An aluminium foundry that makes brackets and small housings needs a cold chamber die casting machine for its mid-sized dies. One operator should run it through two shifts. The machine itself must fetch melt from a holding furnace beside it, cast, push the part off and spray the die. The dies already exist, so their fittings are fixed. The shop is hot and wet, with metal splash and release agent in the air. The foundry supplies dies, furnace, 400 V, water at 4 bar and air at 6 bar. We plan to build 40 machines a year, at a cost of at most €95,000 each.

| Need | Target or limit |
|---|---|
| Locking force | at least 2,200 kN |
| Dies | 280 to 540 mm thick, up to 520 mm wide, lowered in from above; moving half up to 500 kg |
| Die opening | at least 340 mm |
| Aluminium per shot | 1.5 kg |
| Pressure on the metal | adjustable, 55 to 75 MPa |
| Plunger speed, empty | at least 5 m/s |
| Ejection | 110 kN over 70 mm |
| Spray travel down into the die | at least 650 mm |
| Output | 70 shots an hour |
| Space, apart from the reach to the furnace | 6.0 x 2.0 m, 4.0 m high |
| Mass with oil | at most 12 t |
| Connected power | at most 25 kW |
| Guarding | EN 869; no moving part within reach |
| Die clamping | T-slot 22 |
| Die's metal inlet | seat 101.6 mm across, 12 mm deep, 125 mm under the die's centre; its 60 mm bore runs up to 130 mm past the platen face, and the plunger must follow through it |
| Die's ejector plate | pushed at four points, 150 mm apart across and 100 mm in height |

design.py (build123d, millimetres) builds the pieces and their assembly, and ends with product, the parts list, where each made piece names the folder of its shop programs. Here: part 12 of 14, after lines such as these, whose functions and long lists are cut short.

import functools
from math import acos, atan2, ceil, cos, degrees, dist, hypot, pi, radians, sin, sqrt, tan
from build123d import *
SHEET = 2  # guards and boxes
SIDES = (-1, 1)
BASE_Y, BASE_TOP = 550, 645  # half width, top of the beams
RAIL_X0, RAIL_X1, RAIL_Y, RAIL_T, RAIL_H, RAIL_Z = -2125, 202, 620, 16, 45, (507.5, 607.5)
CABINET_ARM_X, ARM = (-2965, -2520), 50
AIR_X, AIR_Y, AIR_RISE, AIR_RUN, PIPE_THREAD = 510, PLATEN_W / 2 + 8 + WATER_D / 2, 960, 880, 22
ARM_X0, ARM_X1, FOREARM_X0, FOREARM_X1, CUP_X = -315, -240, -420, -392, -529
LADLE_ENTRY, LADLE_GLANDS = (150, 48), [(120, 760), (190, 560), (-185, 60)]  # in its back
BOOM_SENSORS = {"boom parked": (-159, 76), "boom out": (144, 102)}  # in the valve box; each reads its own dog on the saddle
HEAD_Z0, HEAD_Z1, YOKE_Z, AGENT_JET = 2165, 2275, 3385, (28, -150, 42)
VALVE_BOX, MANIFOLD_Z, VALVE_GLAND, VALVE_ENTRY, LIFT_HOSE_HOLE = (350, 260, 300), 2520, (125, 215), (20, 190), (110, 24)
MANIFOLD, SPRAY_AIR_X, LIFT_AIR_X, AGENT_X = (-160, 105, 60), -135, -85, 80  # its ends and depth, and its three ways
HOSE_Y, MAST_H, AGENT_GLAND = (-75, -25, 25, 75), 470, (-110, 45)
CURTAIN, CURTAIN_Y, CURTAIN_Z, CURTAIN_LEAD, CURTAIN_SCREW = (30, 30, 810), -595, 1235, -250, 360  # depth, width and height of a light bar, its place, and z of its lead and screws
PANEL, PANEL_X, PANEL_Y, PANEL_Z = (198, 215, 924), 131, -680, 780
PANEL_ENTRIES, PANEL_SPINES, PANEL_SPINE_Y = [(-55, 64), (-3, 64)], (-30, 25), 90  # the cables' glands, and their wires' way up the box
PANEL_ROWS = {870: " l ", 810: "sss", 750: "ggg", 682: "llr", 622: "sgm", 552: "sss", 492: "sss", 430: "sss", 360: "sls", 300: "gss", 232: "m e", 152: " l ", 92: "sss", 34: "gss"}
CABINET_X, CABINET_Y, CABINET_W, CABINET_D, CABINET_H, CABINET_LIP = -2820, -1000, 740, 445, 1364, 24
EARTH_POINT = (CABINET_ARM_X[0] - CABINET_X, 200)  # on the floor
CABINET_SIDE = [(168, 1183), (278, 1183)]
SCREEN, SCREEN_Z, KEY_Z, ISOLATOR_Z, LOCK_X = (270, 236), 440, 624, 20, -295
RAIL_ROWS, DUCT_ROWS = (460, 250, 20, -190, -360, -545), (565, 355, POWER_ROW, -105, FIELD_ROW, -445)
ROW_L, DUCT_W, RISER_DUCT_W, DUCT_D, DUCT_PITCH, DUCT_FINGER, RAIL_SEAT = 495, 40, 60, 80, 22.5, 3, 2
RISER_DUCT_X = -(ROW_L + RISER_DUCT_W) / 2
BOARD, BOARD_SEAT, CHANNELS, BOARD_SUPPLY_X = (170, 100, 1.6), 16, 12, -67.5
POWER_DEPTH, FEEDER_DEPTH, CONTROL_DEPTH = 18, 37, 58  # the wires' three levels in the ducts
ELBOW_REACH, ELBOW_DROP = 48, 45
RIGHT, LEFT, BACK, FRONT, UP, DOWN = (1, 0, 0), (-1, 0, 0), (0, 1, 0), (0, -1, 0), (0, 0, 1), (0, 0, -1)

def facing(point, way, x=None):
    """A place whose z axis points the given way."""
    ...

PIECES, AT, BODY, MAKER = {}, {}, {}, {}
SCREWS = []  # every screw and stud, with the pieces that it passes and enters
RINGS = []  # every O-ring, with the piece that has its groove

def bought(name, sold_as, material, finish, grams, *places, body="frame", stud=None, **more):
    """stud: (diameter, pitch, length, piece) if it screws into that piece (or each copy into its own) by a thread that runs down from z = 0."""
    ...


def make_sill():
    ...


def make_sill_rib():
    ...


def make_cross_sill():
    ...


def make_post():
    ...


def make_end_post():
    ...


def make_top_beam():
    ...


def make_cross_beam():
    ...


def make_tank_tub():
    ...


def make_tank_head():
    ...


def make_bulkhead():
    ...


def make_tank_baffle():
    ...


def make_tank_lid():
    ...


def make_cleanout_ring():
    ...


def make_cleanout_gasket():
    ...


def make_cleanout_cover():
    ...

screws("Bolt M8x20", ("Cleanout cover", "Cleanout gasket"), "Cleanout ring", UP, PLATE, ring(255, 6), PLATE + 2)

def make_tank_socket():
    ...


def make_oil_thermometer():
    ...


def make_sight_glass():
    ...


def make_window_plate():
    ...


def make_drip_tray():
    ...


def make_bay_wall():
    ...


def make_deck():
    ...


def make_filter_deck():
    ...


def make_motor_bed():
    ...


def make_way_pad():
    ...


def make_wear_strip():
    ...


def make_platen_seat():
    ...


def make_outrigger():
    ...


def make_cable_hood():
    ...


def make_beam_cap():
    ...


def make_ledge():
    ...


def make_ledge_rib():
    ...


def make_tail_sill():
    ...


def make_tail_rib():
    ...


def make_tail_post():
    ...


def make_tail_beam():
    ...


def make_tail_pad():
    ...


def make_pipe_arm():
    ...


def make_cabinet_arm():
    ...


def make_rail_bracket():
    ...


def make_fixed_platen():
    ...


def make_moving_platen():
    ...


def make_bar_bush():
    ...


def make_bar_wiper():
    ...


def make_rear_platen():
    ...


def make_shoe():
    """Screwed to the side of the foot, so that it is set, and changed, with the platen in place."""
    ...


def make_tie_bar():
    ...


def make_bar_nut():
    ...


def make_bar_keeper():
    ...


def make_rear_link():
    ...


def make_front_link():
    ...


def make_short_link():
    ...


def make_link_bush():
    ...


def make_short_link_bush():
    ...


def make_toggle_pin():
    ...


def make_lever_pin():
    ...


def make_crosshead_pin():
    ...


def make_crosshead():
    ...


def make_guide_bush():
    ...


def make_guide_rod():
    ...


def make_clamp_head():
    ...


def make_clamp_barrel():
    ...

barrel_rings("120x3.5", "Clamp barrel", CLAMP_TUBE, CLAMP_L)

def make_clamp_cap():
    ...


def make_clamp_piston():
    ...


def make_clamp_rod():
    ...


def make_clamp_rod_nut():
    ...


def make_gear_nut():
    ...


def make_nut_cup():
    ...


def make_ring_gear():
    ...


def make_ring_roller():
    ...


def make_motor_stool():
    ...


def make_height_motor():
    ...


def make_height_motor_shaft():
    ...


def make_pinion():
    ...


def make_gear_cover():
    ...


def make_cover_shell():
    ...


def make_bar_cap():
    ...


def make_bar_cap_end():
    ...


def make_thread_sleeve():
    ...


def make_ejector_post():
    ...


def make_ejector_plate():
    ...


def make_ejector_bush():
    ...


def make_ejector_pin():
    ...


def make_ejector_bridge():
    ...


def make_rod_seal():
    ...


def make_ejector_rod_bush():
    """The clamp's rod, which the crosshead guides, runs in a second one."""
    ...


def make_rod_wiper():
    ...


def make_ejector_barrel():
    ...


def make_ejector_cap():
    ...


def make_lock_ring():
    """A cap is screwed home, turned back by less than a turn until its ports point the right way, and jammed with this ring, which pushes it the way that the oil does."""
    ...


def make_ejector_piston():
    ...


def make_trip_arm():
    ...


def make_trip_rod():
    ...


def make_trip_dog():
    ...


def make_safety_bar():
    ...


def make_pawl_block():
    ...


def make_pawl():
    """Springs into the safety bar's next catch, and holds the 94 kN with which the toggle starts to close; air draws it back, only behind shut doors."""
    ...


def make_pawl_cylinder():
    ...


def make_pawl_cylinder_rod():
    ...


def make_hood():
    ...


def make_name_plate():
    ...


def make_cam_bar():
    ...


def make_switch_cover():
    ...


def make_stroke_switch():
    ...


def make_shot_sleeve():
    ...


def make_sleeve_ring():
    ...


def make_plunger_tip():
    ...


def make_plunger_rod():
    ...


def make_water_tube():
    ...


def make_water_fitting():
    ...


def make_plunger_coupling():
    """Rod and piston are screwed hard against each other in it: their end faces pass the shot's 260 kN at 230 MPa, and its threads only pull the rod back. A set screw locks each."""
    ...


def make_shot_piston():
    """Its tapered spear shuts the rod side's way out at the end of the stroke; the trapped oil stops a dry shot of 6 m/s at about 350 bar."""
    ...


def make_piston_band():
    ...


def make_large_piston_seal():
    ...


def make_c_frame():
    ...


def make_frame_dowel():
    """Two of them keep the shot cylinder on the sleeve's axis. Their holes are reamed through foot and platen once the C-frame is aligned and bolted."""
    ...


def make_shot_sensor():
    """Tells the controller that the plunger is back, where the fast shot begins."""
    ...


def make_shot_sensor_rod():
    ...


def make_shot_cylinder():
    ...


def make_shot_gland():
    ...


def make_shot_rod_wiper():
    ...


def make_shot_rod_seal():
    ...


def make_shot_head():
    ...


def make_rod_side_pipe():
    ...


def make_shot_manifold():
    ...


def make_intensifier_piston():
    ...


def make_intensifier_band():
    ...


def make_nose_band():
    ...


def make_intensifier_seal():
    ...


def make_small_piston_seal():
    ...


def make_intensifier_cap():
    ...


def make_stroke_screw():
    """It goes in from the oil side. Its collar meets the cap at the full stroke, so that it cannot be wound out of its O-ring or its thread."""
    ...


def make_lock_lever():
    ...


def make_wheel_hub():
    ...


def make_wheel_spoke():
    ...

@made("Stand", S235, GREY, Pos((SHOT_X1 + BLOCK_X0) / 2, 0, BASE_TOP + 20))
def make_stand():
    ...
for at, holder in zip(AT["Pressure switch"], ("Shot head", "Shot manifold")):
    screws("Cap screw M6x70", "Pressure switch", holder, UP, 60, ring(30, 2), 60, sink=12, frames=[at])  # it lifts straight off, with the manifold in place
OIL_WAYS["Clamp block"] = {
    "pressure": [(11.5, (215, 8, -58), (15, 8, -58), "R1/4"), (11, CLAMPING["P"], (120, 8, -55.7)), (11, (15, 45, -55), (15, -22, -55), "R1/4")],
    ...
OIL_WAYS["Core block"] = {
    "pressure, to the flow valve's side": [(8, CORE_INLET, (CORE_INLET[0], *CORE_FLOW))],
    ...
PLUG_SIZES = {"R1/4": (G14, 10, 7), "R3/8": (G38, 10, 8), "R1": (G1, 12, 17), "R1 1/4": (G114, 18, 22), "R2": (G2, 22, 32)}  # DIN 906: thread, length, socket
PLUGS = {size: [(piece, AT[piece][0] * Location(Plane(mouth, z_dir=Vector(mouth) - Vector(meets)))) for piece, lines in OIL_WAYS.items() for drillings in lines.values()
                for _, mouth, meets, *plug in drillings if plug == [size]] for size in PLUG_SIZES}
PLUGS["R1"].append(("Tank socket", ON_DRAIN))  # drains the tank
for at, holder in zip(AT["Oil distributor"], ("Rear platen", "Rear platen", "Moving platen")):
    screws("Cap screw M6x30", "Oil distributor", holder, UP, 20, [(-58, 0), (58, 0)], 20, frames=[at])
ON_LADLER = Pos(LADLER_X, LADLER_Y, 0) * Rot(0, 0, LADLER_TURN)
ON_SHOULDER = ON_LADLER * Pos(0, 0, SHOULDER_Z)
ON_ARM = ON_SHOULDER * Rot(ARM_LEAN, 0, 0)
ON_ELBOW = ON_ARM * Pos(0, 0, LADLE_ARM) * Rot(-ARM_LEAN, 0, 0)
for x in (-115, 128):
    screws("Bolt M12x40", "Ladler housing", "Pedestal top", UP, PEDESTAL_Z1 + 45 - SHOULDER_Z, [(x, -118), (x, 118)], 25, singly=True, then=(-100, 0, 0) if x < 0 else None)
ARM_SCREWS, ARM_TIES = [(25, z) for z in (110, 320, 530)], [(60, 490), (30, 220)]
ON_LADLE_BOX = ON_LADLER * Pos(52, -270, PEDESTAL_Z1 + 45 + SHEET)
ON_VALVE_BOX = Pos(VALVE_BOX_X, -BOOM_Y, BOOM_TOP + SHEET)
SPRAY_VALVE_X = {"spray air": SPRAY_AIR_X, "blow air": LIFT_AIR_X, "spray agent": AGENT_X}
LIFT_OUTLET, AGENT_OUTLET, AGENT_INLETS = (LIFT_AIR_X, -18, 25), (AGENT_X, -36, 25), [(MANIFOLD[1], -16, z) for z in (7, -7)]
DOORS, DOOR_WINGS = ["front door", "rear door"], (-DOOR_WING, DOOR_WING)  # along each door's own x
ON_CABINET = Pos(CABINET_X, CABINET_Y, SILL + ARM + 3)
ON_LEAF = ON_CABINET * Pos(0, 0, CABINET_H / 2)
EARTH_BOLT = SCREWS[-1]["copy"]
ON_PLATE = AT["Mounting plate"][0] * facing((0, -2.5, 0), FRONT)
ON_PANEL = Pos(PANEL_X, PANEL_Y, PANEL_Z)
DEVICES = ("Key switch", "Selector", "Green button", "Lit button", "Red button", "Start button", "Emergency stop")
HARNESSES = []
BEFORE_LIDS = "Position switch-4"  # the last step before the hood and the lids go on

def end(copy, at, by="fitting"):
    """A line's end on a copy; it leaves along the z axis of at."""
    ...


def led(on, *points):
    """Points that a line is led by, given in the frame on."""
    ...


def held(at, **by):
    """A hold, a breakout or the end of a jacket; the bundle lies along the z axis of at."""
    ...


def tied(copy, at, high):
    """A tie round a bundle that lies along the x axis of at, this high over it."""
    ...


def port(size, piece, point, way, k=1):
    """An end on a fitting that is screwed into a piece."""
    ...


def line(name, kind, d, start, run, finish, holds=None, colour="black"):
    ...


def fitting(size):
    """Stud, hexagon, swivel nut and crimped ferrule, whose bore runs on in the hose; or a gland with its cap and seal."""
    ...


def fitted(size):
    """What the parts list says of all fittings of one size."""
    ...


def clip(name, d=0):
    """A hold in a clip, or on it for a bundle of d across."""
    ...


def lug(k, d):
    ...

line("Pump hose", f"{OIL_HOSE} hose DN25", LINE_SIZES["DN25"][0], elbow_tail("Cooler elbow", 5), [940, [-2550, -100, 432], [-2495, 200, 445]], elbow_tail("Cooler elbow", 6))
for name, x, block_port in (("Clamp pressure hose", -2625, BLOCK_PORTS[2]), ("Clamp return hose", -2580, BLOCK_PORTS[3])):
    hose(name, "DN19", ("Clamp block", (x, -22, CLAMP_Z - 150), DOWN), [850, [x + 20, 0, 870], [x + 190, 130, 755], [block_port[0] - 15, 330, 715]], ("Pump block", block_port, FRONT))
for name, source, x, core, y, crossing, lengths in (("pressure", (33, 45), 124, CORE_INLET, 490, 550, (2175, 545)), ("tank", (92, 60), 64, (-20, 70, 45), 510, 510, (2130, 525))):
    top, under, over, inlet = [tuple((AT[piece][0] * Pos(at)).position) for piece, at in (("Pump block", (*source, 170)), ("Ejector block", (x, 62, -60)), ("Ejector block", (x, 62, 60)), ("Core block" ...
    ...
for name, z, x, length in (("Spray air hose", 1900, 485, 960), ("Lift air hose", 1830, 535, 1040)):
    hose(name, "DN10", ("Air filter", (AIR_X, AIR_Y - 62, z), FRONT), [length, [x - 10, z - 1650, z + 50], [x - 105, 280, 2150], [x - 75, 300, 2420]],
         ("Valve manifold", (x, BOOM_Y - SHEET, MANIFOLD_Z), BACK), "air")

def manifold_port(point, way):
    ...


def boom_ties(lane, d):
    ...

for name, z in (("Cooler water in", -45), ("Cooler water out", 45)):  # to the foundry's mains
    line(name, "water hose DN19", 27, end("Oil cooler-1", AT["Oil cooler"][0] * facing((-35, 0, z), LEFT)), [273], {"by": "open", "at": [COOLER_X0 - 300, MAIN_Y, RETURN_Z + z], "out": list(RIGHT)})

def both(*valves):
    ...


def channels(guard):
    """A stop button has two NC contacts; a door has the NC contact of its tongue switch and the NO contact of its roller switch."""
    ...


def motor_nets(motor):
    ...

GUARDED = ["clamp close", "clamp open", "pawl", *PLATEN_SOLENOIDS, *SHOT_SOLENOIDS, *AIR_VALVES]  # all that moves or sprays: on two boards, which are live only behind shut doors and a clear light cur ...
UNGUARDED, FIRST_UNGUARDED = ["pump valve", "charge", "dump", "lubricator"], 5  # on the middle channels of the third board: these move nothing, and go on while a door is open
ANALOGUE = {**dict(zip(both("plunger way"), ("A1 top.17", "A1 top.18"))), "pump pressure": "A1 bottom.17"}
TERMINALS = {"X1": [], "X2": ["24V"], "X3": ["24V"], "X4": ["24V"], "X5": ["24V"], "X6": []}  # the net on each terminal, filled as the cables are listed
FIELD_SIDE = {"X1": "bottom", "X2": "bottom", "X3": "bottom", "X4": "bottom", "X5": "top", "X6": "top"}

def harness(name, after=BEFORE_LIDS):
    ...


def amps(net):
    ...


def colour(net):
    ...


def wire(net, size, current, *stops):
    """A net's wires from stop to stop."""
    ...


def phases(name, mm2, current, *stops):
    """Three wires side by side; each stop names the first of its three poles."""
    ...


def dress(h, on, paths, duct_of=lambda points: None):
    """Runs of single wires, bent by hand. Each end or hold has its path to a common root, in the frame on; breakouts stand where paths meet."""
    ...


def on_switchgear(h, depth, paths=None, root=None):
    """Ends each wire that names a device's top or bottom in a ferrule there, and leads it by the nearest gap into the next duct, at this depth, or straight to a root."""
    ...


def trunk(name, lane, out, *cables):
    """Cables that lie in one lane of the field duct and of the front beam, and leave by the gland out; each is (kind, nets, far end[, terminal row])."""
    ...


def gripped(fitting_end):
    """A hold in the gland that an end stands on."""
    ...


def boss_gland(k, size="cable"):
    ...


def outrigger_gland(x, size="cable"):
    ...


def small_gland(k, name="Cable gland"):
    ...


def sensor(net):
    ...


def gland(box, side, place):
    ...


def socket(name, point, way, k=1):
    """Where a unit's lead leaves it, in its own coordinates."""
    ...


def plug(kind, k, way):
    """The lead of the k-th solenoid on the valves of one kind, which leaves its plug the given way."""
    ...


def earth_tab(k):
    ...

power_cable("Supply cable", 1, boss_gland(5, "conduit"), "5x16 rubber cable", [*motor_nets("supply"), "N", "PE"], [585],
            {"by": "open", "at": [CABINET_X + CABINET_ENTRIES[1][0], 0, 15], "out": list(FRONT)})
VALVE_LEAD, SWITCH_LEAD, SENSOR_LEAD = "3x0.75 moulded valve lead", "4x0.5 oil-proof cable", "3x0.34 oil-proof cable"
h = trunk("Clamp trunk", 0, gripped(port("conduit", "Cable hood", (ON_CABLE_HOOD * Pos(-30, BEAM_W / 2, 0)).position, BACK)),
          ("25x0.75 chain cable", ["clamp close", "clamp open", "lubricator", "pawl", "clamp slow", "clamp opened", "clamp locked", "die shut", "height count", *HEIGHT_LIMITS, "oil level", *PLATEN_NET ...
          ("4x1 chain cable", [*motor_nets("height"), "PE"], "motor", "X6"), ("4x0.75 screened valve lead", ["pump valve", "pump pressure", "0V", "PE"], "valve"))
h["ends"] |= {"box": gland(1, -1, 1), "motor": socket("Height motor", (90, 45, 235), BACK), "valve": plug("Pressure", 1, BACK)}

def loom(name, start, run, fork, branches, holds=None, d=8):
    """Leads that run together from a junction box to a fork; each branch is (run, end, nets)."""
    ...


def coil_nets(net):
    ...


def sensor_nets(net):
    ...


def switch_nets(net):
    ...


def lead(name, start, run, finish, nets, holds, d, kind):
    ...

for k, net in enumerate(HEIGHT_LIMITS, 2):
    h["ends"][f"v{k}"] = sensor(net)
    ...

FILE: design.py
loom("Intensifier leads", gland(2, 1, -1), [790, [1680, 140, 650], [1780, 20, 535], [1930, -130, 530]], ([2030, -200, 690], [0.25, -0.15, 0.95]),
     [([395, [1970, -225, 850], [1950, -230, 980]], plug("Pilot", 2, BACK), coil_nets("boost")),
      ([315, [1965, -255, 860]], plug("Way", 1, FRONT), coil_nets("reset a")), ([240, [2000, -235, 790]], plug("Way", 2, BACK), coil_nets("reset b")),
      ([265, [2115, -140, 790]], socket("Dump valve", (0, -24, 135), FRONT), coil_nets("dump"))])
lead("Fast shot lead", gland(2, 1, 1), [1150, [1570, 200, 900], [1575, 185, 1330], [1650, 20, 1410], [1740, -110, 1440]], plug("Pilot", 3, RIGHT), coil_nets("fast shot"), None, 8, VALVE_LEAD)
loom("Slow shot leads", gland(2, 1, 0), [220], ([1630, 255, 860], UP),
     [([160], plug("Slow shot", 2, BACK), coil_nets("slow shot b")), ([265, [1655, 300, 1000]], plug("Slow shot", 1, FRONT), coil_nets("slow shot a")),
      ([475, [1680, 275, 890], [1760, 265, 860], [1870, 215, 900], [1885, 200, 1000]], socket("Stop station", (0, 54, 35), BACK, 2), channels("shot stop")),
      ([470, [1540, 245, 980], [1470, 190, 1130]], socket("Shot sensor", (480, 0, 0), RIGHT), ["24V", *both("plunger way"), "0V"]),
      ([420, [1675, 255, 880], [1760, 250, 845], [1900, 225, 865]], socket("Charge valve", (0, 22.5, 55), BACK), coil_nets("charge")),
      ([550, [1680, 265, 1030], [1730, 280, 1140], [1830, 300, 1185]], socket("Pressure switch", (-50, 0, 72), UP, 2), switch_nets("bottle pressure"))], d=6.5)
lead("Pressure switch lead", socket("Pressure switch", (-55, -12, 12), DOWN), [685, [1503, -160, 1100], [1505, -170, 860], [1570, -170, 775]], gland(2, -1, 1), switch_nets("shot pressure"),
     None, 11, SWITCH_LEAD)

# ---- Door switches: each door's cable ends in its tongue switch, and the second channel goes on to the roller switch
h = trunk("Front door cable", 7, small_gland(2, "Lead gland"), (SWITCH_LEAD, channels("front door"), "switch"))
h["ends"]["switch"] = socket("Interlock switch", (13, -22, -143), DOWN, 1)
h["runs"].append(["out", 225, [-65, -598, 530], [-145, -578, 492], "switch"])
h = trunk("Rear door cable", 1, small_gland(3, "Lead gland"), (SWITCH_LEAD, channels("rear door"), "switch"))
h["ends"]["switch"] = socket("Interlock switch", (-13, -22, -143), DOWN, 2)
h["holds"] |= {"in": small_gland(4, "Lead gland"), "through": small_gland(5, "Lead gland")}
h["runs"].append(["out", 660, "in", 246, "through", 225, [-65, 598, 530], [-145, 578, 492], "switch"])
for k, (door, s) in enumerate(zip(DOORS, SIDES), 1):
    lead(f"{door.capitalize()} link", socket("Interlock switch", (13 * s, -22, -143), DOWN, k), [160], socket("Position switch", (0, -22, -143), DOWN, k + 2), channels(door)[2:], None, 5.5, "2x0.5 oil-proof cable")
    HARNESSES[-1]["after"] = BEFORE_LIDS

# ---- The release agent's hose follows the first mast and its loop, and hangs beside the near rod
AGENT_TIES = {"gland": small_gland(4), **{name: held(AT["Hose mast"][0] * facing((x, -15, MAST_H - 5), UP), tie="Hose mast-1") for name, x in (("mast", 0), ("crook", -100))},
              "elbow": held(AT["Hose elbow"][0] * facing((-38, 15.5, ELBOW_REACH), RIGHT), tie="Hose elbow-1"), "yoke": clip("yoke", 8)}
line("Release agent line", "PU air hose", 8, manifold_port(AGENT_OUTLET, UP),
     [420, *led(ON_VALVE_BOX, (60, 190, 160), (-90, 60, 230)), "gland", 442, "mast", 205, [425, -92, 3300], "crook",
      1070, [345, -110, 2980], [230, -150, 2875], [65, -175, 3100], "elbow", 175, [15, -178, 3480], "yoke", 1215, [-8, -180, 3200], [5, -190, 2700], [15, -200, 2290]],
     end("Spray head-1", AT["Spray head"][0] * facing(AGENT_JET, FRONT)), AGENT_TIES)
HARNESSES[-1]["after"] = BEFORE_LIDS

# ---- Sprayer: up the air pipe and in an arch to the valve box, through which the cables of the motor and of the lift's reed switches run on
h = trunk("Sprayer trunk", 2, outrigger_gland(1130), ("9x0.5 chain cable", [*SPRAY_VALVE_X, "lift", "0V", "PE", "24V", *BOOM_SENSORS], "t"),
          ("4x1 chain cable", [*motor_nets("traverse"), "PE"], "motor", "X6"), ("4x0.5 chain cable", ["24V", "lift up", "lift down", "0V"], "reeds"), (SWITCH_LEAD, channels("rear stop"), "stop", "X5"))
h["ends"]["stop"] = {**socket("Stop station", (0, 54, 35), BACK), "by": "screw", "pitch": 3}
h["runs"].append(["t2", 640, [520, 490, 1050], [300, 480, 1100], [150, 462, 1200], "stop"])
h["ends"] |= {"t": held(ON_VALVE_BOX * facing((VALVE_ENTRY[0], 190, VALVE_ENTRY[1]), FRONT), by="strip", body="boom"), "motor": {**socket("Traverse motor", (85, 50, -20), BACK), "by": "M12 power 4", "fitted_in_place": True},
              "reeds": {**socket("Lift cylinder", (32, 16, 17), RIGHT), "by": "M8 4"}, "earth": earth_tab(3), "lift": {**socket("Air valve", (58, -11, 37), FRONT, 2), "by": "ferrule"},
              **{name: {**socket("Spray valve", (0, 17, 28), BACK, k), "by": "ferrule"} for k, name in enumerate(SPRAY_VALVE_X, 1)},
              **{net: {**sensor(net), "by": "lead"} for net in BOOM_SENSORS}}
h["holds"] |= {"t1": held(facing((900, AIR_Y - 26, 722), LEFT), tie="Air pipe-1"), "t2": held(facing((AIR_X + 26, AIR_Y, 950), UP), tie="Air pipe-1"),
               "t3": held(facing((AIR_X, AIR_Y + 26, 1500), UP), tie="Air pipe-1"), "in": boss_gland(6), "through": small_gland(3), **boom_ties(1, 6)}
h["runs"] += [{"via": ["out", 930, [1130, -190, 620], [1130, 0, 680], [1100, 300, 710], "t1", 535, [620, 425, 750], "t2", 560, [535, 475, 1230], "t3", 1450, [530, 560, 1900], [640, 430, 2580], "in"], "cover": "spiral"},
              ["in", 106, "t"], ["in", 280, *led(ON_VALVE_BOX, (28, 230, 196), (75, 180, 205), (120, 220, 213)), "through", 555, [750, 205, 2620], [830, 215, 2420], [950, 190, 2400], "motor"],
              ["in", 530, *led(ON_VALVE_BOX, (15, 230, 184), (-30, 130, 150), (-110, 115, 60), (-VALVE_BOX[0] / 2, LIFT_HOSE_HOLE[0] + 7, LIFT_HOSE_HOLE[1] + 4)), "boom 2", 161, "boom 1", 115, "reeds"]]
h["wires"] += [*[[net, f"t.{k}", f"{net}.1", "0.5 mm2 black", 0.4] for k, net in enumerate((*SPRAY_VALVE_X, "lift"), 1)],
               *wire("0V", "0.5 mm2 black", 1.4, "t.5", "spray agent.2", "lift.2", "blow air.2", "spray air.2", "boom parked.3"), *wire("0V", "0.5 mm2 black", 0.1, "t.5", "boom out.3"),
               *wire("PE", "0.5 mm2 green-yellow", 0, "t.6", "earth.1"), *[w for k, net in enumerate(BOOM_SENSORS, 8) for pin, core in ((1, 7), (2, k))
                                                                           for w in wire(sensor_nets(net)[pin - 1], "0.5 mm2 black", 0.1, f"t.{core}", f"{net}.{pin}")]]
root, (parked, out) = (AGENT_X, 170, 120), BOOM_SENSORS.values()
dress(h, ON_VALVE_BOX, {**{name: [(x, 170, z)] * (z != 120) + [(x, 170, 120), root]
                           for name, x, z in (("t", *VALVE_ENTRY), ("earth", -30, 190), ("lift", 38, 120), *[(*valve, 120) for valve in SPRAY_VALVE_X.items()])},
                        "boom parked": [(*parked, 120), (-110, parked[1], 120), (-110, 170, 120), root], "boom out": [(*out, 36), (60, out[1], 36), (60, out[1], 120), (60, 170, 120), root]})

# ---- Ladler: 230 V and the controller's bus go through a conduit to the two inverters in its box
LADLER_SIGNALS = [*both("ladler bus"), "24V run", "0V"]
h = trunk("Ladler trunk", 3, outrigger_gland(1200, "conduit"), ("7x1 screened hybrid cable", ["ladler L", "N", "PE", *LADLER_SIGNALS], "t"))
h["ends"] |= {"t": held(ON_LADLE_BOX * facing((LADLE_ENTRY[0], 110, LADLE_ENTRY[1]), FRONT), by="strip"), "earth": earth_tab(4),
              **{f"u{k}": {**socket("Inverter", (0, -59, 56), FRONT, k), "by": "ferrule", "row": list(Plane(ON_LADLER).x_dir), "pitch": 7} for k in (1, 2)}}
h["holds"]["in"] = boss_gland(1, "conduit")
h["runs"] += [{"via": ["out", 1100, [1200, -190, 615], [1195, -130, 800], [1215, -185, 1050], [1270, -225, 1260], "in"], "cover": "conduit 17"}, ["in", 54, "t"]]
for k, net in enumerate(["ladler L", "N", "PE", *LADLER_SIGNALS], 1):
    h["wires"] += wire(net, f"1 mm2 {colour(net)}", amps(net), f"t.{k}", *(("earth.1", f"u1.{k}", f"u2.{k}") if net == "PE" else (f"u2.{k}", f"u1.{k}")))
dress(h, ON_LADLE_BOX, {"t": [(LADLE_ENTRY[0], 70, LADLE_ENTRY[1]), (130, 70, 180)], "u1": [(40, 70, 180), (130, 70, 180)], "u2": [(130, 70, 180)],
                        "earth": [(-40, 70, 180), (130, 70, 180)]})
for k, (motor, point, way, outside, inside) in enumerate((("Arm motor", (-30, -50, 217), LEFT, 265, 430), ("Cup motor", (180, -50, 265), UP, 200, 220)), 1):
    h, nets = harness(f"{motor} cable"), {**dict.fromkeys(motor_nets(motor.lower()), 1.9), "PE": 0, **dict.fromkeys(both(f"brake {k}", f"encoder {k}"), 0.5)}  # amps
    h["ends"] |= {"motor": socket(motor, point, way), "s": held(AT["Inverter"][k - 1] * facing((0, 110, 80), BACK), by="strip"),
                  "u": {**socket("Inverter", (0, 59, 80), BACK, k), "by": "ferrule", "row": list(Plane(ON_LADLER).x_dir), "pitch": 7}}
    h["holds"]["g"] = small_gland(k)
    h["runs"] += [["motor", outside, "g", inside, "s"], {"via": ["s", "u"], "dressed": True}]
    h["cables"].append({"kind": "black 8x0.5 screened hybrid cable", "from": "s", "to": "motor", "cores": [[net, str(n), str(n), colour(net), nets[net]] for n, net in enumerate(nets, 1)]})
    h["wires"] += [[net, f"u.{n}", f"s.{n}", f"0.5 mm2 {colour(net)}", nets[net]] for n, net in enumerate(nets, 1)]
# The melt probe's lead loops round the elbow and under the shoulder, to an input of the arm's inverter
lead("Melt probe lead", socket("Melt probe", (7, 0, 14), UP),
     [392, "forearm", 630, *led(ON_ELBOW, (-372, -65, 0), (-354, 0, 75), (-332, 68, 0)), "t1", 275, "t2", 230, *led(ON_ARM, (ARM_X0 - 8, 70, 150), (-290, 95, 110)),
      "shoulder", 560, *led(ON_SHOULDER, (-255, 75, -110), (-235, -20, -190), (-205, -90, -100)), "gland", 345, *led(ON_LADLE_BOX, (-100, 60, 90), (30, 60, 150))],
     {**socket("Inverter", (0, -59, 90), FRONT), "by": "ferrule"}, ["24V", "melt", "PE"],
     {"forearm": clip("forearm"), "shoulder": clip("shoulder"), "gland": small_gland(1, "Lead gland"),
      **{f"t{k}": tied("Arm cover-1", ON_ARM * facing((ARM_X0 - 3, *at), LEFT, UP), 3) for k, at in enumerate(ARM_TIES, 1)}}, 5, "3x0.34 silicone robot cable")
HARNESSES[-1]["after"] = "Arm cover-1"  # it is tied before the forearm goes on, and clipped and connected later
for place in (*HARNESSES[-1]["ends"].values(), *HARNESSES[-1]["holds"].values()):
    if "tie" not in place:
        place["after"] = BEFORE_LIDS

# ---- Button panel: two cables; each has a spine behind the contact blocks, and 24 V and the lamps' 0 V are looped from block to block
PANEL_BLOCKS = sorted((tuple(round(v, 3) for v in (ON_PANEL.inverse() * at * Pos(0, 0, -50)).position), k, name)
                      for k, (at, name) in enumerate(zip(AT["Contact block"], [name for name in DEVICES for _ in AT[name]]), 1) if name != "Key switch")
PANEL_NETS = {k: {"Selector": both(f"S{k}"), "Lit button": [f"S{k}", f"lamp {k}"], "Emergency stop": channels("stop")}.get(name, [f"S{k}"]) for _, k, name in PANEL_BLOCKS}
PANEL_CORES = 44
waiting = list(PANEL_BLOCKS)
for n, ((entry_x, entry_y), spine) in enumerate(zip(PANEL_ENTRIES, PANEL_SPINES)):
    nets, blocks = ["24V", "0V"] + ["PE", *both("curtain")] * n, []
    for entry in list(waiting):
        if len(nets + PANEL_NETS[entry[1]]) <= PANEL_CORES:
            nets += PANEL_NETS[entry[1]]
            blocks.append(waiting.pop(waiting.index(entry)))
    h = trunk(f"Panel cable {n + 1}", 6 - n, gripped(port("cable", "Top beam", (PANEL_X + entry_x, -BASE_Y, sum(RAIL_Z) / 2), FRONT)), (f"{PANEL_CORES}x0.5 control cable", nets, "t", f"X{n + 2}"))
    h["ends"]["t"], h["holds"]["in"] = held(ON_PANEL * facing((entry_x, entry_y, 120), UP), by="strip"), boss_gland(n + 3)
    h["runs"].append(["out", 250, [PANEL_X + entry_x, -655, 620], "in", 157, "t"])
    root = (spine, PANEL_SPINE_Y, 190)
    paths = {"t": [(entry_x, entry_y, 145), root]}
    for (x, y, z), k, name in blocks:
        row = min(PANEL_ROWS, key=lambda v: abs(v - z))
        h["ends"][f"S{k}"] = {**socket("Contact block", (0, 0, -50), DOWN, k), "by": "ferrule", "row": list(UP), "pitch": 8}
        paths[f"S{k}"] = [(x, PANEL_SPINE_Y, z) if y < PANEL_SPINE_Y else (spine, y, z), (spine, PANEL_SPINE_Y, row), root]
        h["wires"] += [[net, f"t.{nets.index(net) + 1}", f"S{k}.{pin}", "0.5 mm2 black", amps(net)] for pin, net in enumerate(PANEL_NETS[k], 1)]
    rising = sorted(blocks, key=lambda entry: entry[0][2])
    h["wires"] += [*wire("24V", "0.5 mm2 blue", 0.5, "t.1", *[f"S{k}.3" for _, k, name in rising if name != "Emergency stop"]),
                   *wire("0V", "0.5 mm2 white", 0.5, "t.2", *[f"S{k}.4" for _, k, name in rising if name == "Lit button"])]
    if "PE" in nets:
        h["ends"]["earth"], paths["earth"] = earth_tab(2), [root]
        h["wires"] += wire("PE", "0.5 mm2 green-yellow", 0, "t.3", "earth.1")
        h["ends"]["curtain"] = {**socket("Light bar", (-12, 0, CURTAIN_LEAD), LEFT, 2), "by": "lead"}
        paths["curtain"] = [(spine, PANEL_SPINE_Y, CURTAIN_Z + CURTAIN_LEAD - PANEL_Z), root]
        h["wires"] += [[net, f"t.{nets.index(net) + 1}", f"curtain.{pin}", "0.5 mm2 black", 0.15] for pin, net in enumerate(("24V", "0V", *both("curtain")), 1)]
    dress(h, ON_PANEL, paths)

# ---- In the cabinet. Q1 main breaker; K1, K2, K3 and F1 start the pump in star and delta; Q2 and Q3 reverse the height and traverse motors;
# G1 makes 24 V. When a door opens or the light curtain is broken, the safety relay A4 drops K4, and with it the boards D1 and D2 and the inputs of Q2 and Q3;
# at an emergency stop it also cuts all of the controller's outputs, and so the board D3.
def inner(net, *rows):
    """The cabinet's side of the first terminal of a net in each of these rows; like terminals of a row are bridged."""
    return [f"{row} {'top' if FIELD_SIDE[row] == 'bottom' else 'bottom'}.{TERMINALS[row].index(net) + 1}" for row in rows or TERMINALS if net in TERMINALS[row]]


h = harness("Power wiring", "Driver board-3")  # sized for twelve loaded wires in a duct
h["wires"] += [
    *phases("supply", 25, 40, "X1 top.1", "Q1 bottom.1"), *phases("main", 10, 10, "Q1 top.1", "F2 top.1", "F3 top.1"),
    *phases("main", 16, 35, "Q1 top.1", "K1 top.1"), *phases("main", 10, 20, "K1 top.1", "K2 top.1"),
    *phases("line", 6, 20, "K1 bottom.1", "F1 bottom.1"), *phases("pump line", 6, 20, "F1 top.1", "X1 top pump.7"),
    *phases("pump delta", 6, 20, "K3 bottom.1", "K2 bottom.1", "X1 top pump.10")]  # K3 comes with the star link on its upper terminals
on_switchgear(h, POWER_DEPTH)

h = harness("Earth bond", "Driver board-3")
h["wires"] += wire("PE", "16 mm2 green-yellow", 0, "X1 top.6", "base.1")
h["ends"]["base"] = {**end(EARTH_BOLT, ON_CABINET * facing((*EARTH_POINT, 0), BACK), "ring M8"), "row": list(UP)}
on_switchgear(h, FEEDER_DEPTH)
x, y, z = h["ends"]["X1 top"]["at"]
h["runs"] = [{"via": ["X1 top", [x, y, z + 42], [x, y - 70, z + 42], [CABINET_ARM_X[0], y - 70, ON_CABINET.position.Z + 6], "base"], "dressed": True}]

h = harness("Feeder wiring", "Driver board-3")

h["wires"] += [
    *phases("motors", 1.5, 2.2, "F2 bottom.1", "Q2 top.1", "Q3 top.1"),
    *phases("height", 1.5, 2, "Q2 bottom.1", *inner("height L1")), *phases("traverse", 1.5, 0.2, "Q3 bottom.1", *inner("traverse L1")),
    *wire("control L", "1.5 mm2 black", 2.5, "F3 bottom.1", "G1 bottom.1"), *wire("ladler L", "1.5 mm2 black", 7, "F3 bottom.2", *inner("ladler L")),
    *wire("N", "2.5 mm2 blue", 7, *inner("N"), "G1 bottom.2"), *wire("PE", "2.5 mm2 green-yellow", 0, *inner("PE", "X1"), "G1 bottom.3"),
    *wire("+24V", "2.5 mm2 blue", 9, "G1 top.1", "K4 top.1"), *wire("guarded>+24V", "2.5 mm2 blue", 9, "K4 bottom.1", "D1 J1.1"), *wire("+24V", "2.5 mm2 blue", 6, "G1 top.2", "K4 top.2"),
    *wire("guarded 2>+24V", "2.5 mm2 blue", 6, "K4 bottom.2", "D2 J1.1"), *wire("+24V", "2.5 mm2 blue", 6, "G1 top.3", "D3 J1.1"), *wire("0V>GND", "1.5 mm2 white", 1.5, "G1 top.4", "D3 J1.2"),
    *wire("+24V", "2.5 mm2 blue", 4, "G1 top.3", *inner("24V")), *wire("0V", "2.5 mm2 white", 9, "G1 top.4", *inner("0V", "X5")), *wire("0V", "1.5 mm2 white", 1, "G1 top.5", *inner("0V", "X2", "X3")),
    *wire("0V>GND", "1.5 mm2 white", 1.5, "G1 top.5", "D1 J1.2"), *wire("0V>GND", "1.5 mm2 white", 1.5, "G1 top.6", "D2 J1.2")]
on_switchgear(h, FEEDER_DEPTH)

SIGNAL_WIRE, RETURN_WIRE = "0.5 mm2 blue", "0.75 mm2 white"
STOPS = [channels(stop) for stop in ("stop", "rear stop", "shot stop")]
STOP_LINKS = [(a[k + 1], b[k]) for a, b in zip(STOPS, STOPS[1:]) for k in (0, 2)]  # each channel runs through the three buttons in turn
GUARDS = [STOPS[0][0], STOPS[-1][1], STOPS[0][2], STOPS[-1][3], *channels("front door"), *channels("rear door")]
LAMPS = [net for nets in PANEL_NETS.values() for net in nets if net.startswith("lamp")]
SENSED = [net for row in ("X4", "X2", "X3") for net in TERMINALS[row] if net not in (*GUARDS, *sum(STOPS, []), *LAMPS, *LADLER_SIGNALS, *ANALOGUE, *both("curtain"), "24V", "PE")]
INPUTS = iter(f"{tag} top.{k + 1}" for tag, count in (("A1", 16), ("A2", 40), ("A3", 40)) for k in range(count))
OUTPUTS = iter([f"A1 bottom.{k}" for k in range(1, 10)] + [f"{tag} bottom.{k}" for tag in ("A2", "A3") for k in range(CHANNELS + 1, 17)])
CONTACTORS = ("K1", "K2", "K3")
h = harness("Control wiring", "Driver board-3")
for k, net in enumerate(GUARDED):
    board, channel = k // CHANNELS + 1, k % CHANNELS + 1
    h["wires"] += [*wire(f"{net} on>IN{channel}", SIGNAL_WIRE, 0.01, f"A{board + 1} bottom.{channel}", f"D{board} J2.{CHANNELS + 1 - channel}"),
                   *wire(f"OUT{channel}>{net}", "0.75 mm2 blue", 1.5, f"D{board} J3.{channel}", *inner(net))]
for net, source in [*[(net, *inner(net)) for net in SENSED], ("overload", "F1 top control.1"), ("doors shut", "A4 bottom.5"), ("no stop", "A4 bottom.6")]:
    h["wires"] += wire(net, SIGNAL_WIRE, 0.01, source, next(INPUTS))
for net, load in [*[(net, *inner(net)) for net in LAMPS], *[(f"{net} on>IN{k}", f"D3 J2.{CHANNELS + 1 - k}") for k, net in enumerate(UNGUARDED, FIRST_UNGUARDED)], *[(f"{tag} on", f"{tag} top control.1") for tag in CONTACTORS],
                  *[(f"{tag} {turn}", f"{tag} top control.{k}") for tag in ("Q2", "Q3") for k, turn in ((1, "left"), (2, "right"))]]:
    h["wires"] += wire(net, SIGNAL_WIRE, 0.25, next(OUTPUTS), load)
for net, stop in [*[(net, f"A4 top.{k}") for k, net in enumerate(GUARDS, 1)], *zip(both("curtain"), ("A4 bottom.7", "A4 bottom.8")),
                  *ANALOGUE.items(), *zip(both("ladler bus"), ("A1 bottom.10", "A1 bottom.11"))]:
    h["wires"] += wire(net, SIGNAL_WIRE, 0.05, *inner(net), stop)
for k, net in enumerate(UNGUARDED, FIRST_UNGUARDED):
    h["wires"] += wire(f"OUT{k}>{net}", "0.75 mm2 blue", 1.5, f"D3 J3.{k}", *inner(net))
for a, b in STOP_LINKS:
    h["wires"] += wire(f"{a}>{b}", SIGNAL_WIRE, 0.05, *inner(a), *inner(b))
h["wires"] += [
    *wire("24V", "0.75 mm2 blue", 3, "X5 top.1", "A1 bottom.15", "A4 bottom.1", "F1 top control.3"), *wire("K4 on", SIGNAL_WIRE, 0.25, "A4 bottom.3", "K4 top control.1"),
    *wire("24V run", "0.75 mm2 blue", 2, "A4 bottom.4", "A3 bottom.39", "A2 bottom.39", "A1 bottom.14", *inner("24V run")),
    *wire("0V", RETURN_WIRE, 3, "G1 top.6", "A1 bottom.16", "A2 bottom.40", "A3 bottom.40", "A4 bottom.2", *[f"{tag} top control.3" for tag in (*CONTACTORS, "K4")]),
    *wire("0V", RETURN_WIRE, 0.5, "K4 top control.3", "K4 top.3"), *wire("0V guarded", RETURN_WIRE, 0.5, "K4 bottom.3", "Q2 top control.3", "Q3 top control.3")]
on_switchgear(h, CONTROL_DEPTH)

# The door's wires twist along its hinge
h = harness("Cabinet door wiring")
h["ends"] |= {"screen": {**socket("Touch screen", (60, 10.5 - SCREEN[1] / 2, -30), FRONT), "by": "pluggable 3.81 4", "row": list(RIGHT)}, "earth": earth_tab(1),
              "beacon": {**socket("Beacon base", (0, 0, 0), DOWN), "by": "screw", "pitch": 4},
              **{f"S{k}": {**socket("Contact block", (0, 0, -50), DOWN, k), "by": "ferrule", "row": list(UP), "pitch": 8} for k in (1, 2, 3)}}
h["wires"] += [*wire("24V", "0.75 mm2 blue", 0.6, "X5 top.1", "S3.2", "S2.2", "screen.1", "S1.2"), *wire("0V", RETURN_WIRE, 1, "G1 top.4", "screen.2"), *wire("0V", RETURN_WIRE, 0.4, "A1 bottom.16", "beacon.2"),
               *wire("screen bus a", SIGNAL_WIRE, 0.05, "A1 bottom.12", "screen.3"), *wire("screen bus b", SIGNAL_WIRE, 0.05, "A1 bottom.13", "screen.4"),
               *wire("beacon", SIGNAL_WIRE, 0.4, next(OUTPUTS), "beacon.1"), *wire("PE", "2.5 mm2 green-yellow flex", 0, *inner("PE", "X5"), "earth.1"),
               *[w for k in (1, 2, 3) for w in wire(f"S{k}", SIGNAL_WIRE, 0.01, f"S{k}.1", next(INPUTS))]]
PLATE_DEPTH = ON_PLATE.position.Y - CABINET_Y
TOP_DUCT = [(285, DUCT_ROWS[0], CONTROL_DEPTH), (RISER_DUCT_X, DUCT_ROWS[0], CONTROL_DEPTH)]
h["holds"] |= {"wall": lug(5, 8), "leaf": lug(6, 8), "back": held(ON_LEAF * facing((0, 60, SCREEN_Z), UP), tie="Touch screen-1")}
h["runs"].append({"via": ["wall", 470, *led(ON_LEAF, (345, 75, 300), (290, 55, 205)), "leaf"], "cover": "spiral"})
on_switchgear(h, CONTROL_DEPTH, {"wall": [(CABINET_W / 2 - SHEET - 11, DUCT_ROWS[0], PLATE_DEPTH - 70), (285, DUCT_ROWS[0], PLATE_DEPTH - 70), *TOP_DUCT],
                                 **{f"S{k}": [(285, z - CABINET_H / 2, PLATE_DEPTH - y), (285, DUCT_ROWS[0], PLATE_DEPTH - y), *TOP_DUCT] for k, (y, z) in enumerate(CABINET_SIDE, 2)},
                                 "beacon": [(0, 640, PLATE_DEPTH - CABINET_D / 2), (0, 640, CONTROL_DEPTH), (4 * DUCT_PITCH, 640, CONTROL_DEPTH), (4 * DUCT_PITCH, DUCT_ROWS[0], CONTROL_DEPTH), TOP_DUCT[1]]})
dress(h, ON_LEAF, {"leaf": [(185, SHEET + 11, 200), (165, 60, 200)], "earth": [(200, 60, 250), (165, 60, 200)], "screen": [(60, 30, 270), (60, 70, 200), (165, 60, 200)],
                   "back": [(0, 60, 300), (0, 70, 200), (60, 70, 200)]})
h["runs"].append({"via": ["back", *led(ON_LEAF, (0, 60, 560), (0, 75, 590), (0, 75, KEY_Z)), "S1"], "dressed": True})


# ======== The fittings of all lines
@bought("Fitting DN25", "stud adapter G1 with swivel nut and crimped tail for DN25 hose", "steel", "zinc steel", 520, *[at for _, at, _ in PORTS["DN25"]], **fitted("DN25"))
def make_fitting_dn25():
    with BuildPart() as p:
        fitting("DN25")
    return p.part


@bought("Fitting DN19", "stud adapter G3/4 with swivel nut and crimped tail for DN19 hose", "steel", "zinc steel", 290, *[at for _, at, _ in PORTS["DN19"]], **fitted("DN19"))
def make_fitting_dn19():
    with BuildPart() as p:
        fitting("DN19")
    return p.part


@bought("Fitting DN12", "stud adapter G1/2 with swivel nut and crimped tail for DN12 hose", "steel", "zinc steel", 150, *[at for _, at, _ in PORTS["DN12"]], **fitted("DN12"))
def make_fitting_dn12():
    with BuildPart() as p:
        fitting("DN12")
    return p.part


@bought("Fitting DN10", "stud adapter G3/8 with swivel nut and crimped tail for DN10 hose", "brass", "brass", 95, *[at for _, at, _ in PORTS["DN10"]], **fitted("DN10"))
def make_fitting_dn10():
    with BuildPart() as p:
        fitting("DN10")
    return p.part


@bought("Fitting conduit", "straight gland M32 for conduit, or for cables of 18 to 25 mm", "PA6", "black plastic", 26, *[at for _, at, _ in PORTS["conduit"]], **fitted("conduit"))
def make_fitting_conduit():
    with BuildPart() as p:
        fitting("conduit")
    return p.part


@bought("Fitting cable", "cable gland M32 with a reducing seal for 12 to 18 mm", "PA6", "black plastic", 28, *[at for _, at, _ in PORTS["cable"]], **fitted("cable"))
def make_fitting_cable():
    with BuildPart() as p:
        fitting("cable")
    return p.part

# ======== Joins and order of assembly
def copies(*names):
    """Names of copies: a piece's name stands for all of its copies."""
    return [c for name in names for c in ([f"{name}-{k + 1}" for k in range(len(AT[name]))] if name in AT else [name])]


@functools.cache
def in_place(copy):
    name, _, k = copy.rpartition("-")
    shape = AT[name][int(k) - 1] * MAKER[name]()
    return shape, shape.bounding_box()


def touch(a, b):
    """True if two copies meet along more than an edge."""
    (one, p), (other, q) = in_place(a), in_place(b)
    shared = sorted(min(hi) - max(lo) for lo, hi in zip(zip(p.min, q.min), zip(p.max, q.max)))
    return shared[0] > -0.3 and shared[1] > 1 and one.distance_to(other) < 0.4


def joined(how, piece, *others):
    """A join wherever a copy of the piece touches one of the others on its own body."""
    of = {copy: body for name in (piece, *others) for copy, body in zip(copies(name), BODY[name])}
    return [[a, b, how] for a in copies(piece) for b in copies(*others) if of[a] == of[b] and touch(a, b)]


def put(names, way=None, travel=None, **more):
    step = {"put": copies(*([names] if isinstance(names, str) else names)), **more}
    return {**step, "from": list(way), "travel": travel} if way else step


def group(name, *steps):
    return {"group": name, "steps": list(steps)}


def screwed(*names):
    """One step for each copy, which comes in along its own z axis."""
    return [put(copy, Plane(AT[name][int(k) - 1]).z_dir, 20) for copy in copies(*names) for name, _, k in [copy.rpartition("-")]]


def with_plugs(piece, *first):
    """A drilled piece gets what lies behind its plugs, and then its plugs and O-rings on the bench."""
    names = dict(zip(PLUG_SIZES, ("Small plug", "Middle plug", "Large plug", "Outlet plug", "Main way plug")))
    return [put(piece), *first, *screwed(*[f"{names[size]}-{k}" for size in PLUGS for k, (into, _) in enumerate(PLUGS[size], 1) if into == piece]), *rings_of(piece)]


def rings_of(*names):
    """One step for each O-ring that lies in these copies."""
    return screwed(*[r["copies"][copy] for copy in copies(*names) for r in RINGS if copy in r["copies"]])


def with_rings(name, way, travel):
    """A piece gets its O-rings on the bench, and is then put in."""
    return [group(f"sealed {name.lower()}", put(name), *rings_of(name)), put(f"@sealed {name.lower()}", way, travel)]


def devices(heads):
    """Each 22 mm head goes through its hole, and its ring nut and contacts come from behind."""
    seats = [copies(*DEVICES).index(head) for head in heads]
    return [step for head, k in zip(heads, seats) for way in [Plane(AT["Contact block"][k]).z_dir] for step in (put(head, way, 20), put(f"Contact block-{k + 1}", -way, 80))]


def with_screws(steps, groups, driven):
    """The steps, with each screw driven as soon as the pieces that it joins are there."""
    there, out = set(), []
    for step in steps:
        if "group" in step:
            inner, groups["@" + step["group"]] = with_screws(step["steps"], groups, driven)
            out.append(group(step["group"], *inner))
            continue
        out.append(step)
        there |= {c for name in step["put"] for c in groups.get(name, [name])}
        batches = {}
        for s in SCREWS:
            if s["copy"] and s["copy"] not in driven and there >= set(s["holds"]):
                batches.setdefault((tuple(round(v, 6) for v in Plane(s["at"]).z_dir), s["travel"], s["then"], s["singly"] and s["copy"]), []).append(s)
        for (way, travel, then, _), batch in batches.items():
            names = [s["copy"] for s in batch]
            driven |= set(names)
            out.append(put(names, path=[[v * travel for v in way], list(then)]) if then else put(names, way, travel))
            if nuts := [s["nut"] for s in batch if s["nut"]]:
                out.append(put(nuts, [-v for v in way], travel))
    return out, there


def bodies():
    """What moves as one; a screw goes with the piece that it holds."""
    of = {copy: body for name in BODY for copy, body in zip(copies(name), BODY[name])}
    of |= {c: of[s["holds"][0]] for s in SCREWS for c in (s["copy"], s.get("nut")) if c}
    return {body: [c for c in of if of[c] == body] for body in dict.fromkeys(of.values())}


def joint(name, kind, on, moves, at, axis, span=None, **more):
    return {"name": name, "type": kind, "on": on, "moves": moves, "at": list(at.position), "axis": list(axis), **({"range": list(span)} if span else {}), **more}


def pinned(one, other, at, axis):
    return {"between": [one, other], "at": list(at.position), "axis": list(axis)}


if __name__ == "__main__":
    assembly = Compound(children=[
        *[at * make_sill() for at in AT["Sill"]],  # Sill
        *[at * make_sill_rib() for at in AT["Sill rib"]],  # Sill rib
        *[at * make_cross_sill() for at in AT["Cross sill"]],  # Cross sill
        *[at * make_post() for at in AT["Post"]],  # Post
        *[at * make_end_post() for at in AT["End post"]],  # End post
        *[at * make_top_beam() for at in AT["Top beam"]],  # Top beam
        *[at * make_cross_beam() for at in AT["Cross beam"]],  # Cross beam
        *[at * make_tank_tub() for at in AT["Tank tub"]],  # Tank tub
        *[at * make_tank_head() for at in AT["Tank head"]],  # Tank head
        *[at * make_bulkhead() for at in AT["Bulkhead"]],  # Bulkhead
        *[at * make_tank_baffle() for at in AT["Tank baffle"]],  # Tank baffle
        *[at * make_tank_lid() for at in AT["Tank lid"]],  # Tank lid
        *[at * make_cleanout_ring() for at in AT["Cleanout ring"]],  # Cleanout ring
        *[at * make_cleanout_gasket() for at in AT["Cleanout gasket"]],  # Cleanout gasket
        *[at * make_cleanout_cover() for at in AT["Cleanout cover"]],  # Cleanout cover
        *[at * make_tank_socket() for at in AT["Tank socket"]],  # Tank socket
        *[at * make_oil_thermometer() for at in AT["Oil thermometer"]],  # Oil thermometer
        *[at * make_sight_glass() for at in AT["Sight glass"]],  # Sight glass
        *[at * make_window_plate() for at in AT["Window plate"]],  # Window plate
        *[at * make_drip_tray() for at in AT["Drip tray"]],  # Drip tray
        *[at * make_bay_wall() for at in AT["Bay wall"]],  # Bay wall
        *[at * make_deck() for at in AT["Deck"]],  # Deck
        *[at * make_filter_deck() for at in AT["Filter deck"]],  # Filter deck
        *[at * make_motor_bed() for at in AT["Motor bed"]],  # Motor bed
        *[at * make_way_pad() for at in AT["Way pad"]],  # Way pad
        *[at * make_wear_strip() for at in AT["Wear strip"]],  # Wear strip
        *[at * make_platen_seat() for at in AT["Platen seat"]],  # Platen seat
        *[at * make_outrigger() for at in AT["Outrigger"]],  # Outrigger
        *[at * make_cable_hood() for at in AT["Cable hood"]],  # Cable hood
        *[at * make_beam_cap() for at in AT["Beam cap"]],  # Beam cap
        *[at * make_ledge() for at in AT["Ledge"]],  # Ledge
        *[at * make_ledge_rib() for at in AT["Ledge rib"]],  # Ledge rib
        *[at * make_tail_sill() for at in AT["Tail sill"]],  # Tail sill
        *[at * make_tail_rib() for at in AT["Tail rib"]],  # Tail rib
        *[at * make_tail_post() for at in AT["Tail post"]],  # Tail post
        *[at * make_tail_beam() for at in AT["Tail beam"]],  # Tail beam
        *[at * make_tail_pad() for at in AT["Tail pad"]],  # Tail pad
        *[at * make_pipe_arm() for at in AT["Pipe arm"]],  # Pipe arm
        *[at * make_cabinet_arm() for at in AT["Cabinet arm"]],  # Cabinet arm
        *[at * make_rail_bracket() for at in AT["Rail bracket"]],  # Rail bracket
        *[at * make_fixed_platen() for at in AT["Fixed platen"]],  # Fixed platen
        *[at * make_moving_platen() for at in AT["Moving platen"]],  # Moving platen
        *[at * make_bar_bush() for at in AT["Bar bush"]],  # Bar bush
        *[at * make_bar_wiper() for at in AT["Bar wiper"]],  # Bar wiper
        *[at * make_rear_platen() for at in AT["Rear platen"]],  # Rear platen
        *[at * make_shoe() for at in AT["Shoe"]],  # Shoe
        *[at * make_tie_bar() for at in AT["Tie bar"]],  # Tie bar
        *[at * make_bar_nut() for at in AT["Bar nut"]],  # Bar nut
        *[at * make_bar_keeper() for at in AT["Bar keeper"]],  # Bar keeper
        *[at * make_rear_link() for at in AT["Rear link"]],  # Rear link
        *[at * make_front_link() for at in AT["Front link"]],  # Front link
        *[at * make_short_link() for at in AT["Short link"]],  # Short link
        *[at * make_link_bush() for at in AT["Link bush"]],  # Link bush
        *[at * make_short_link_bush() for at in AT["Short link bush"]],  # Short link bush
        *[at * make_toggle_pin() for at in AT["Toggle pin"]],  # Toggle pin
        *[at * make_lever_pin() for at in AT["Lever pin"]],  # Lever pin
        *[at * make_crosshead_pin() for at in AT["Crosshead pin"]],  # Crosshead pin
        *[at * make_crosshead() for at in AT["Crosshead"]],  # Crosshead
        *[at * make_guide_bush() for at in AT["Guide bush"]],  # Guide bush
        *[at * make_guide_rod() for at in AT["Guide rod"]],  # Guide rod
        *[at * make_clamp_head() for at in AT["Clamp head"]],  # Clamp head
        *[at * make_clamp_barrel() for at in AT["Clamp barrel"]],  # Clamp barrel
        *[at * make_clamp_cap() for at in AT["Clamp cap"]],  # Clamp cap
        *[at * make_clamp_piston() for at in AT["Clamp piston"]],  # Clamp piston
        *[at * make_clamp_rod() for at in AT["Clamp rod"]],  # Clamp rod
        *[at * make_clamp_rod_nut() for at in AT["Clamp rod nut"]],  # Clamp rod nut
        *[at * make_gear_nut() for at in AT["Gear nut"]],  # Gear nut
        *[at * make_nut_cup() for at in AT["Nut cup"]],  # Nut cup
        *[at * make_ring_gear() for at in AT["Ring gear"]],  # Ring gear
        *[at * make_ring_roller() for at in AT["Ring roller"]],  # Ring roller
        *[at * make_motor_stool() for at in AT["Motor stool"]],  # Motor stool
        *[at * make_height_motor() for at in AT["Height motor"]],  # Height motor
        *[at * make_height_motor_shaft() for at in AT["Height motor shaft"]],  # Height motor shaft
        *[at * make_pinion() for at in AT["Pinion"]],  # Pinion
        *[at * make_gear_cover() for at in AT["Gear cover"]],  # Gear cover
        *[at * make_cover_shell() for at in AT["Cover shell"]],  # Cover shell
        *[at * make_bar_cap() for at in AT["Bar cap"]],  # Bar cap
        *[at * make_bar_cap_end() for at in AT["Bar cap end"]],  # Bar cap end
        *[at * make_thread_sleeve() for at in AT["Thread sleeve"]],  # Thread sleeve
        *[at * make_ejector_post() for at in AT["Ejector post"]],  # Ejector post
        *[at * make_ejector_plate() for at in AT["Ejector plate"]],  # Ejector plate
        *[at * make_ejector_bush() for at in AT["Ejector bush"]],  # Ejector bush
        *[at * make_ejector_pin() for at in AT["Ejector pin"]],  # Ejector pin
        *[at * make_ejector_bridge() for at in AT["Ejector bridge"]],  # Ejector bridge
        *[at * make_rod_seal() for at in AT["Rod seal"]],  # Rod seal
        *[at * make_ejector_rod_bush() for at in AT["Ejector rod bush"]],  # Ejector rod bush
        *[at * make_rod_wiper() for at in AT["Rod wiper"]],  # Rod wiper
        *[at * make_ejector_barrel() for at in AT["Ejector barrel"]],  # Ejector barrel
        *[at * make_ejector_cap() for at in AT["Ejector cap"]],  # Ejector cap
        *[at * make_lock_ring() for at in AT["Lock ring"]],  # Lock ring
        *[at * make_ejector_piston() for at in AT["Ejector piston"]],  # Ejector piston
        *[at * make_trip_arm() for at in AT["Trip arm"]],  # Trip arm
        *[at * make_trip_rod() for at in AT["Trip rod"]],  # Trip rod
        *[at * make_trip_dog() for at in AT["Trip dog"]],  # Trip dog
        *[at * make_safety_bar() for at in AT["Safety bar"]],  # Safety bar
        *[at * make_pawl_block() for at in AT["Pawl block"]],  # Pawl block
        *[at * make_pawl() for at in AT["Pawl"]],  # Pawl
        *[at * make_pawl_cylinder() for at in AT["Pawl cylinder"]],  # Pawl cylinder
        *[at * make_pawl_cylinder_rod() for at in AT["Pawl cylinder rod"]],  # Pawl cylinder rod
        *[at * make_hood() for at in AT["Hood"]],  # Hood
        *[at * make_name_plate() for at in AT["Name plate"]],  # Name plate
        *[at * make_cam_bar() for at in AT["Cam bar"]],  # Cam bar
        *[at * make_switch_cover() for at in AT["Switch cover"]],  # Switch cover
        *[at * make_stroke_switch() for at in AT["Stroke switch"]],  # Stroke switch
        *[at * make_shot_sleeve() for at in AT["Shot sleeve"]],  # Shot sleeve
        *[at * make_sleeve_ring() for at in AT["Sleeve ring"]],  # Sleeve ring
        *[at * make_plunger_tip() for at in AT["Plunger tip"]],  # Plunger tip
        *[at * make_plunger_rod() for at in AT["Plunger rod"]],  # Plunger rod
        *[at * make_water_tube() for at in AT["Water tube"]],  # Water tube
        *[at * make_water_fitting() for at in AT["Water fitting"]],  # Water fitting
        *[at * make_plunger_coupling() for at in AT["Plunger coupling"]],  # Plunger coupling
        *[at * make_shot_piston() for at in AT["Shot piston"]],  # Shot piston
        *[at * make_piston_band() for at in AT["Piston band"]],  # Piston band
        *[at * make_large_piston_seal() for at in AT["Large piston seal"]],  # Large piston seal
        *[at * make_c_frame() for at in AT["C-frame"]],  # C-frame
        *[at * make_frame_dowel() for at in AT["Frame dowel"]],  # Frame dowel
        *[at * make_shot_sensor() for at in AT["Shot sensor"]],  # Shot sensor
        *[at * make_shot_sensor_rod() for at in AT["Shot sensor rod"]],  # Shot sensor rod
        *[at * make_shot_cylinder() for at in AT["Shot cylinder"]],  # Shot cylinder
        *[at * make_shot_gland() for at in AT["Shot gland"]],  # Shot gland
        *[at * make_shot_rod_wiper() for at in AT["Shot rod wiper"]],  # Shot rod wiper
        *[at * make_shot_rod_seal() for at in AT["Shot rod seal"]],  # Shot rod seal
        *[at * make_shot_head() for at in AT["Shot head"]],  # Shot head
        *[at * make_rod_side_pipe() for at in AT["Rod side pipe"]],  # Rod side pipe
        *[at * make_shot_manifold() for at in AT["Shot manifold"]],  # Shot manifold
        *[at * make_intensifier_piston() for at in AT["Intensifier piston"]],  # Intensifier piston
        *[at * make_intensifier_band() for at in AT["Intensifier band"]],  # Intensifier band
        *[at * make_nose_band() for at in AT["Nose band"]],  # Nose band
        *[at * make_intensifier_seal() for at in AT["Intensifier seal"]],  # Intensifier seal
        *[at * make_small_piston_seal() for at in AT["Small piston seal"]],  # Small piston seal
        *[at * make_intensifier_cap() for at in AT["Intensifier cap"]],  # Intensifier cap
        *[at * make_stroke_screw() for at in AT["Stroke screw"]],  # Stroke screw
        *[at * make_lock_lever() for at in AT["Lock lever"]],  # Lock lever
        *[at * make_wheel_hub() for at in AT["Wheel hub"]],  # Wheel hub
        *[at * make_wheel_spoke() for at in AT["Wheel spoke"]],  # Wheel spoke
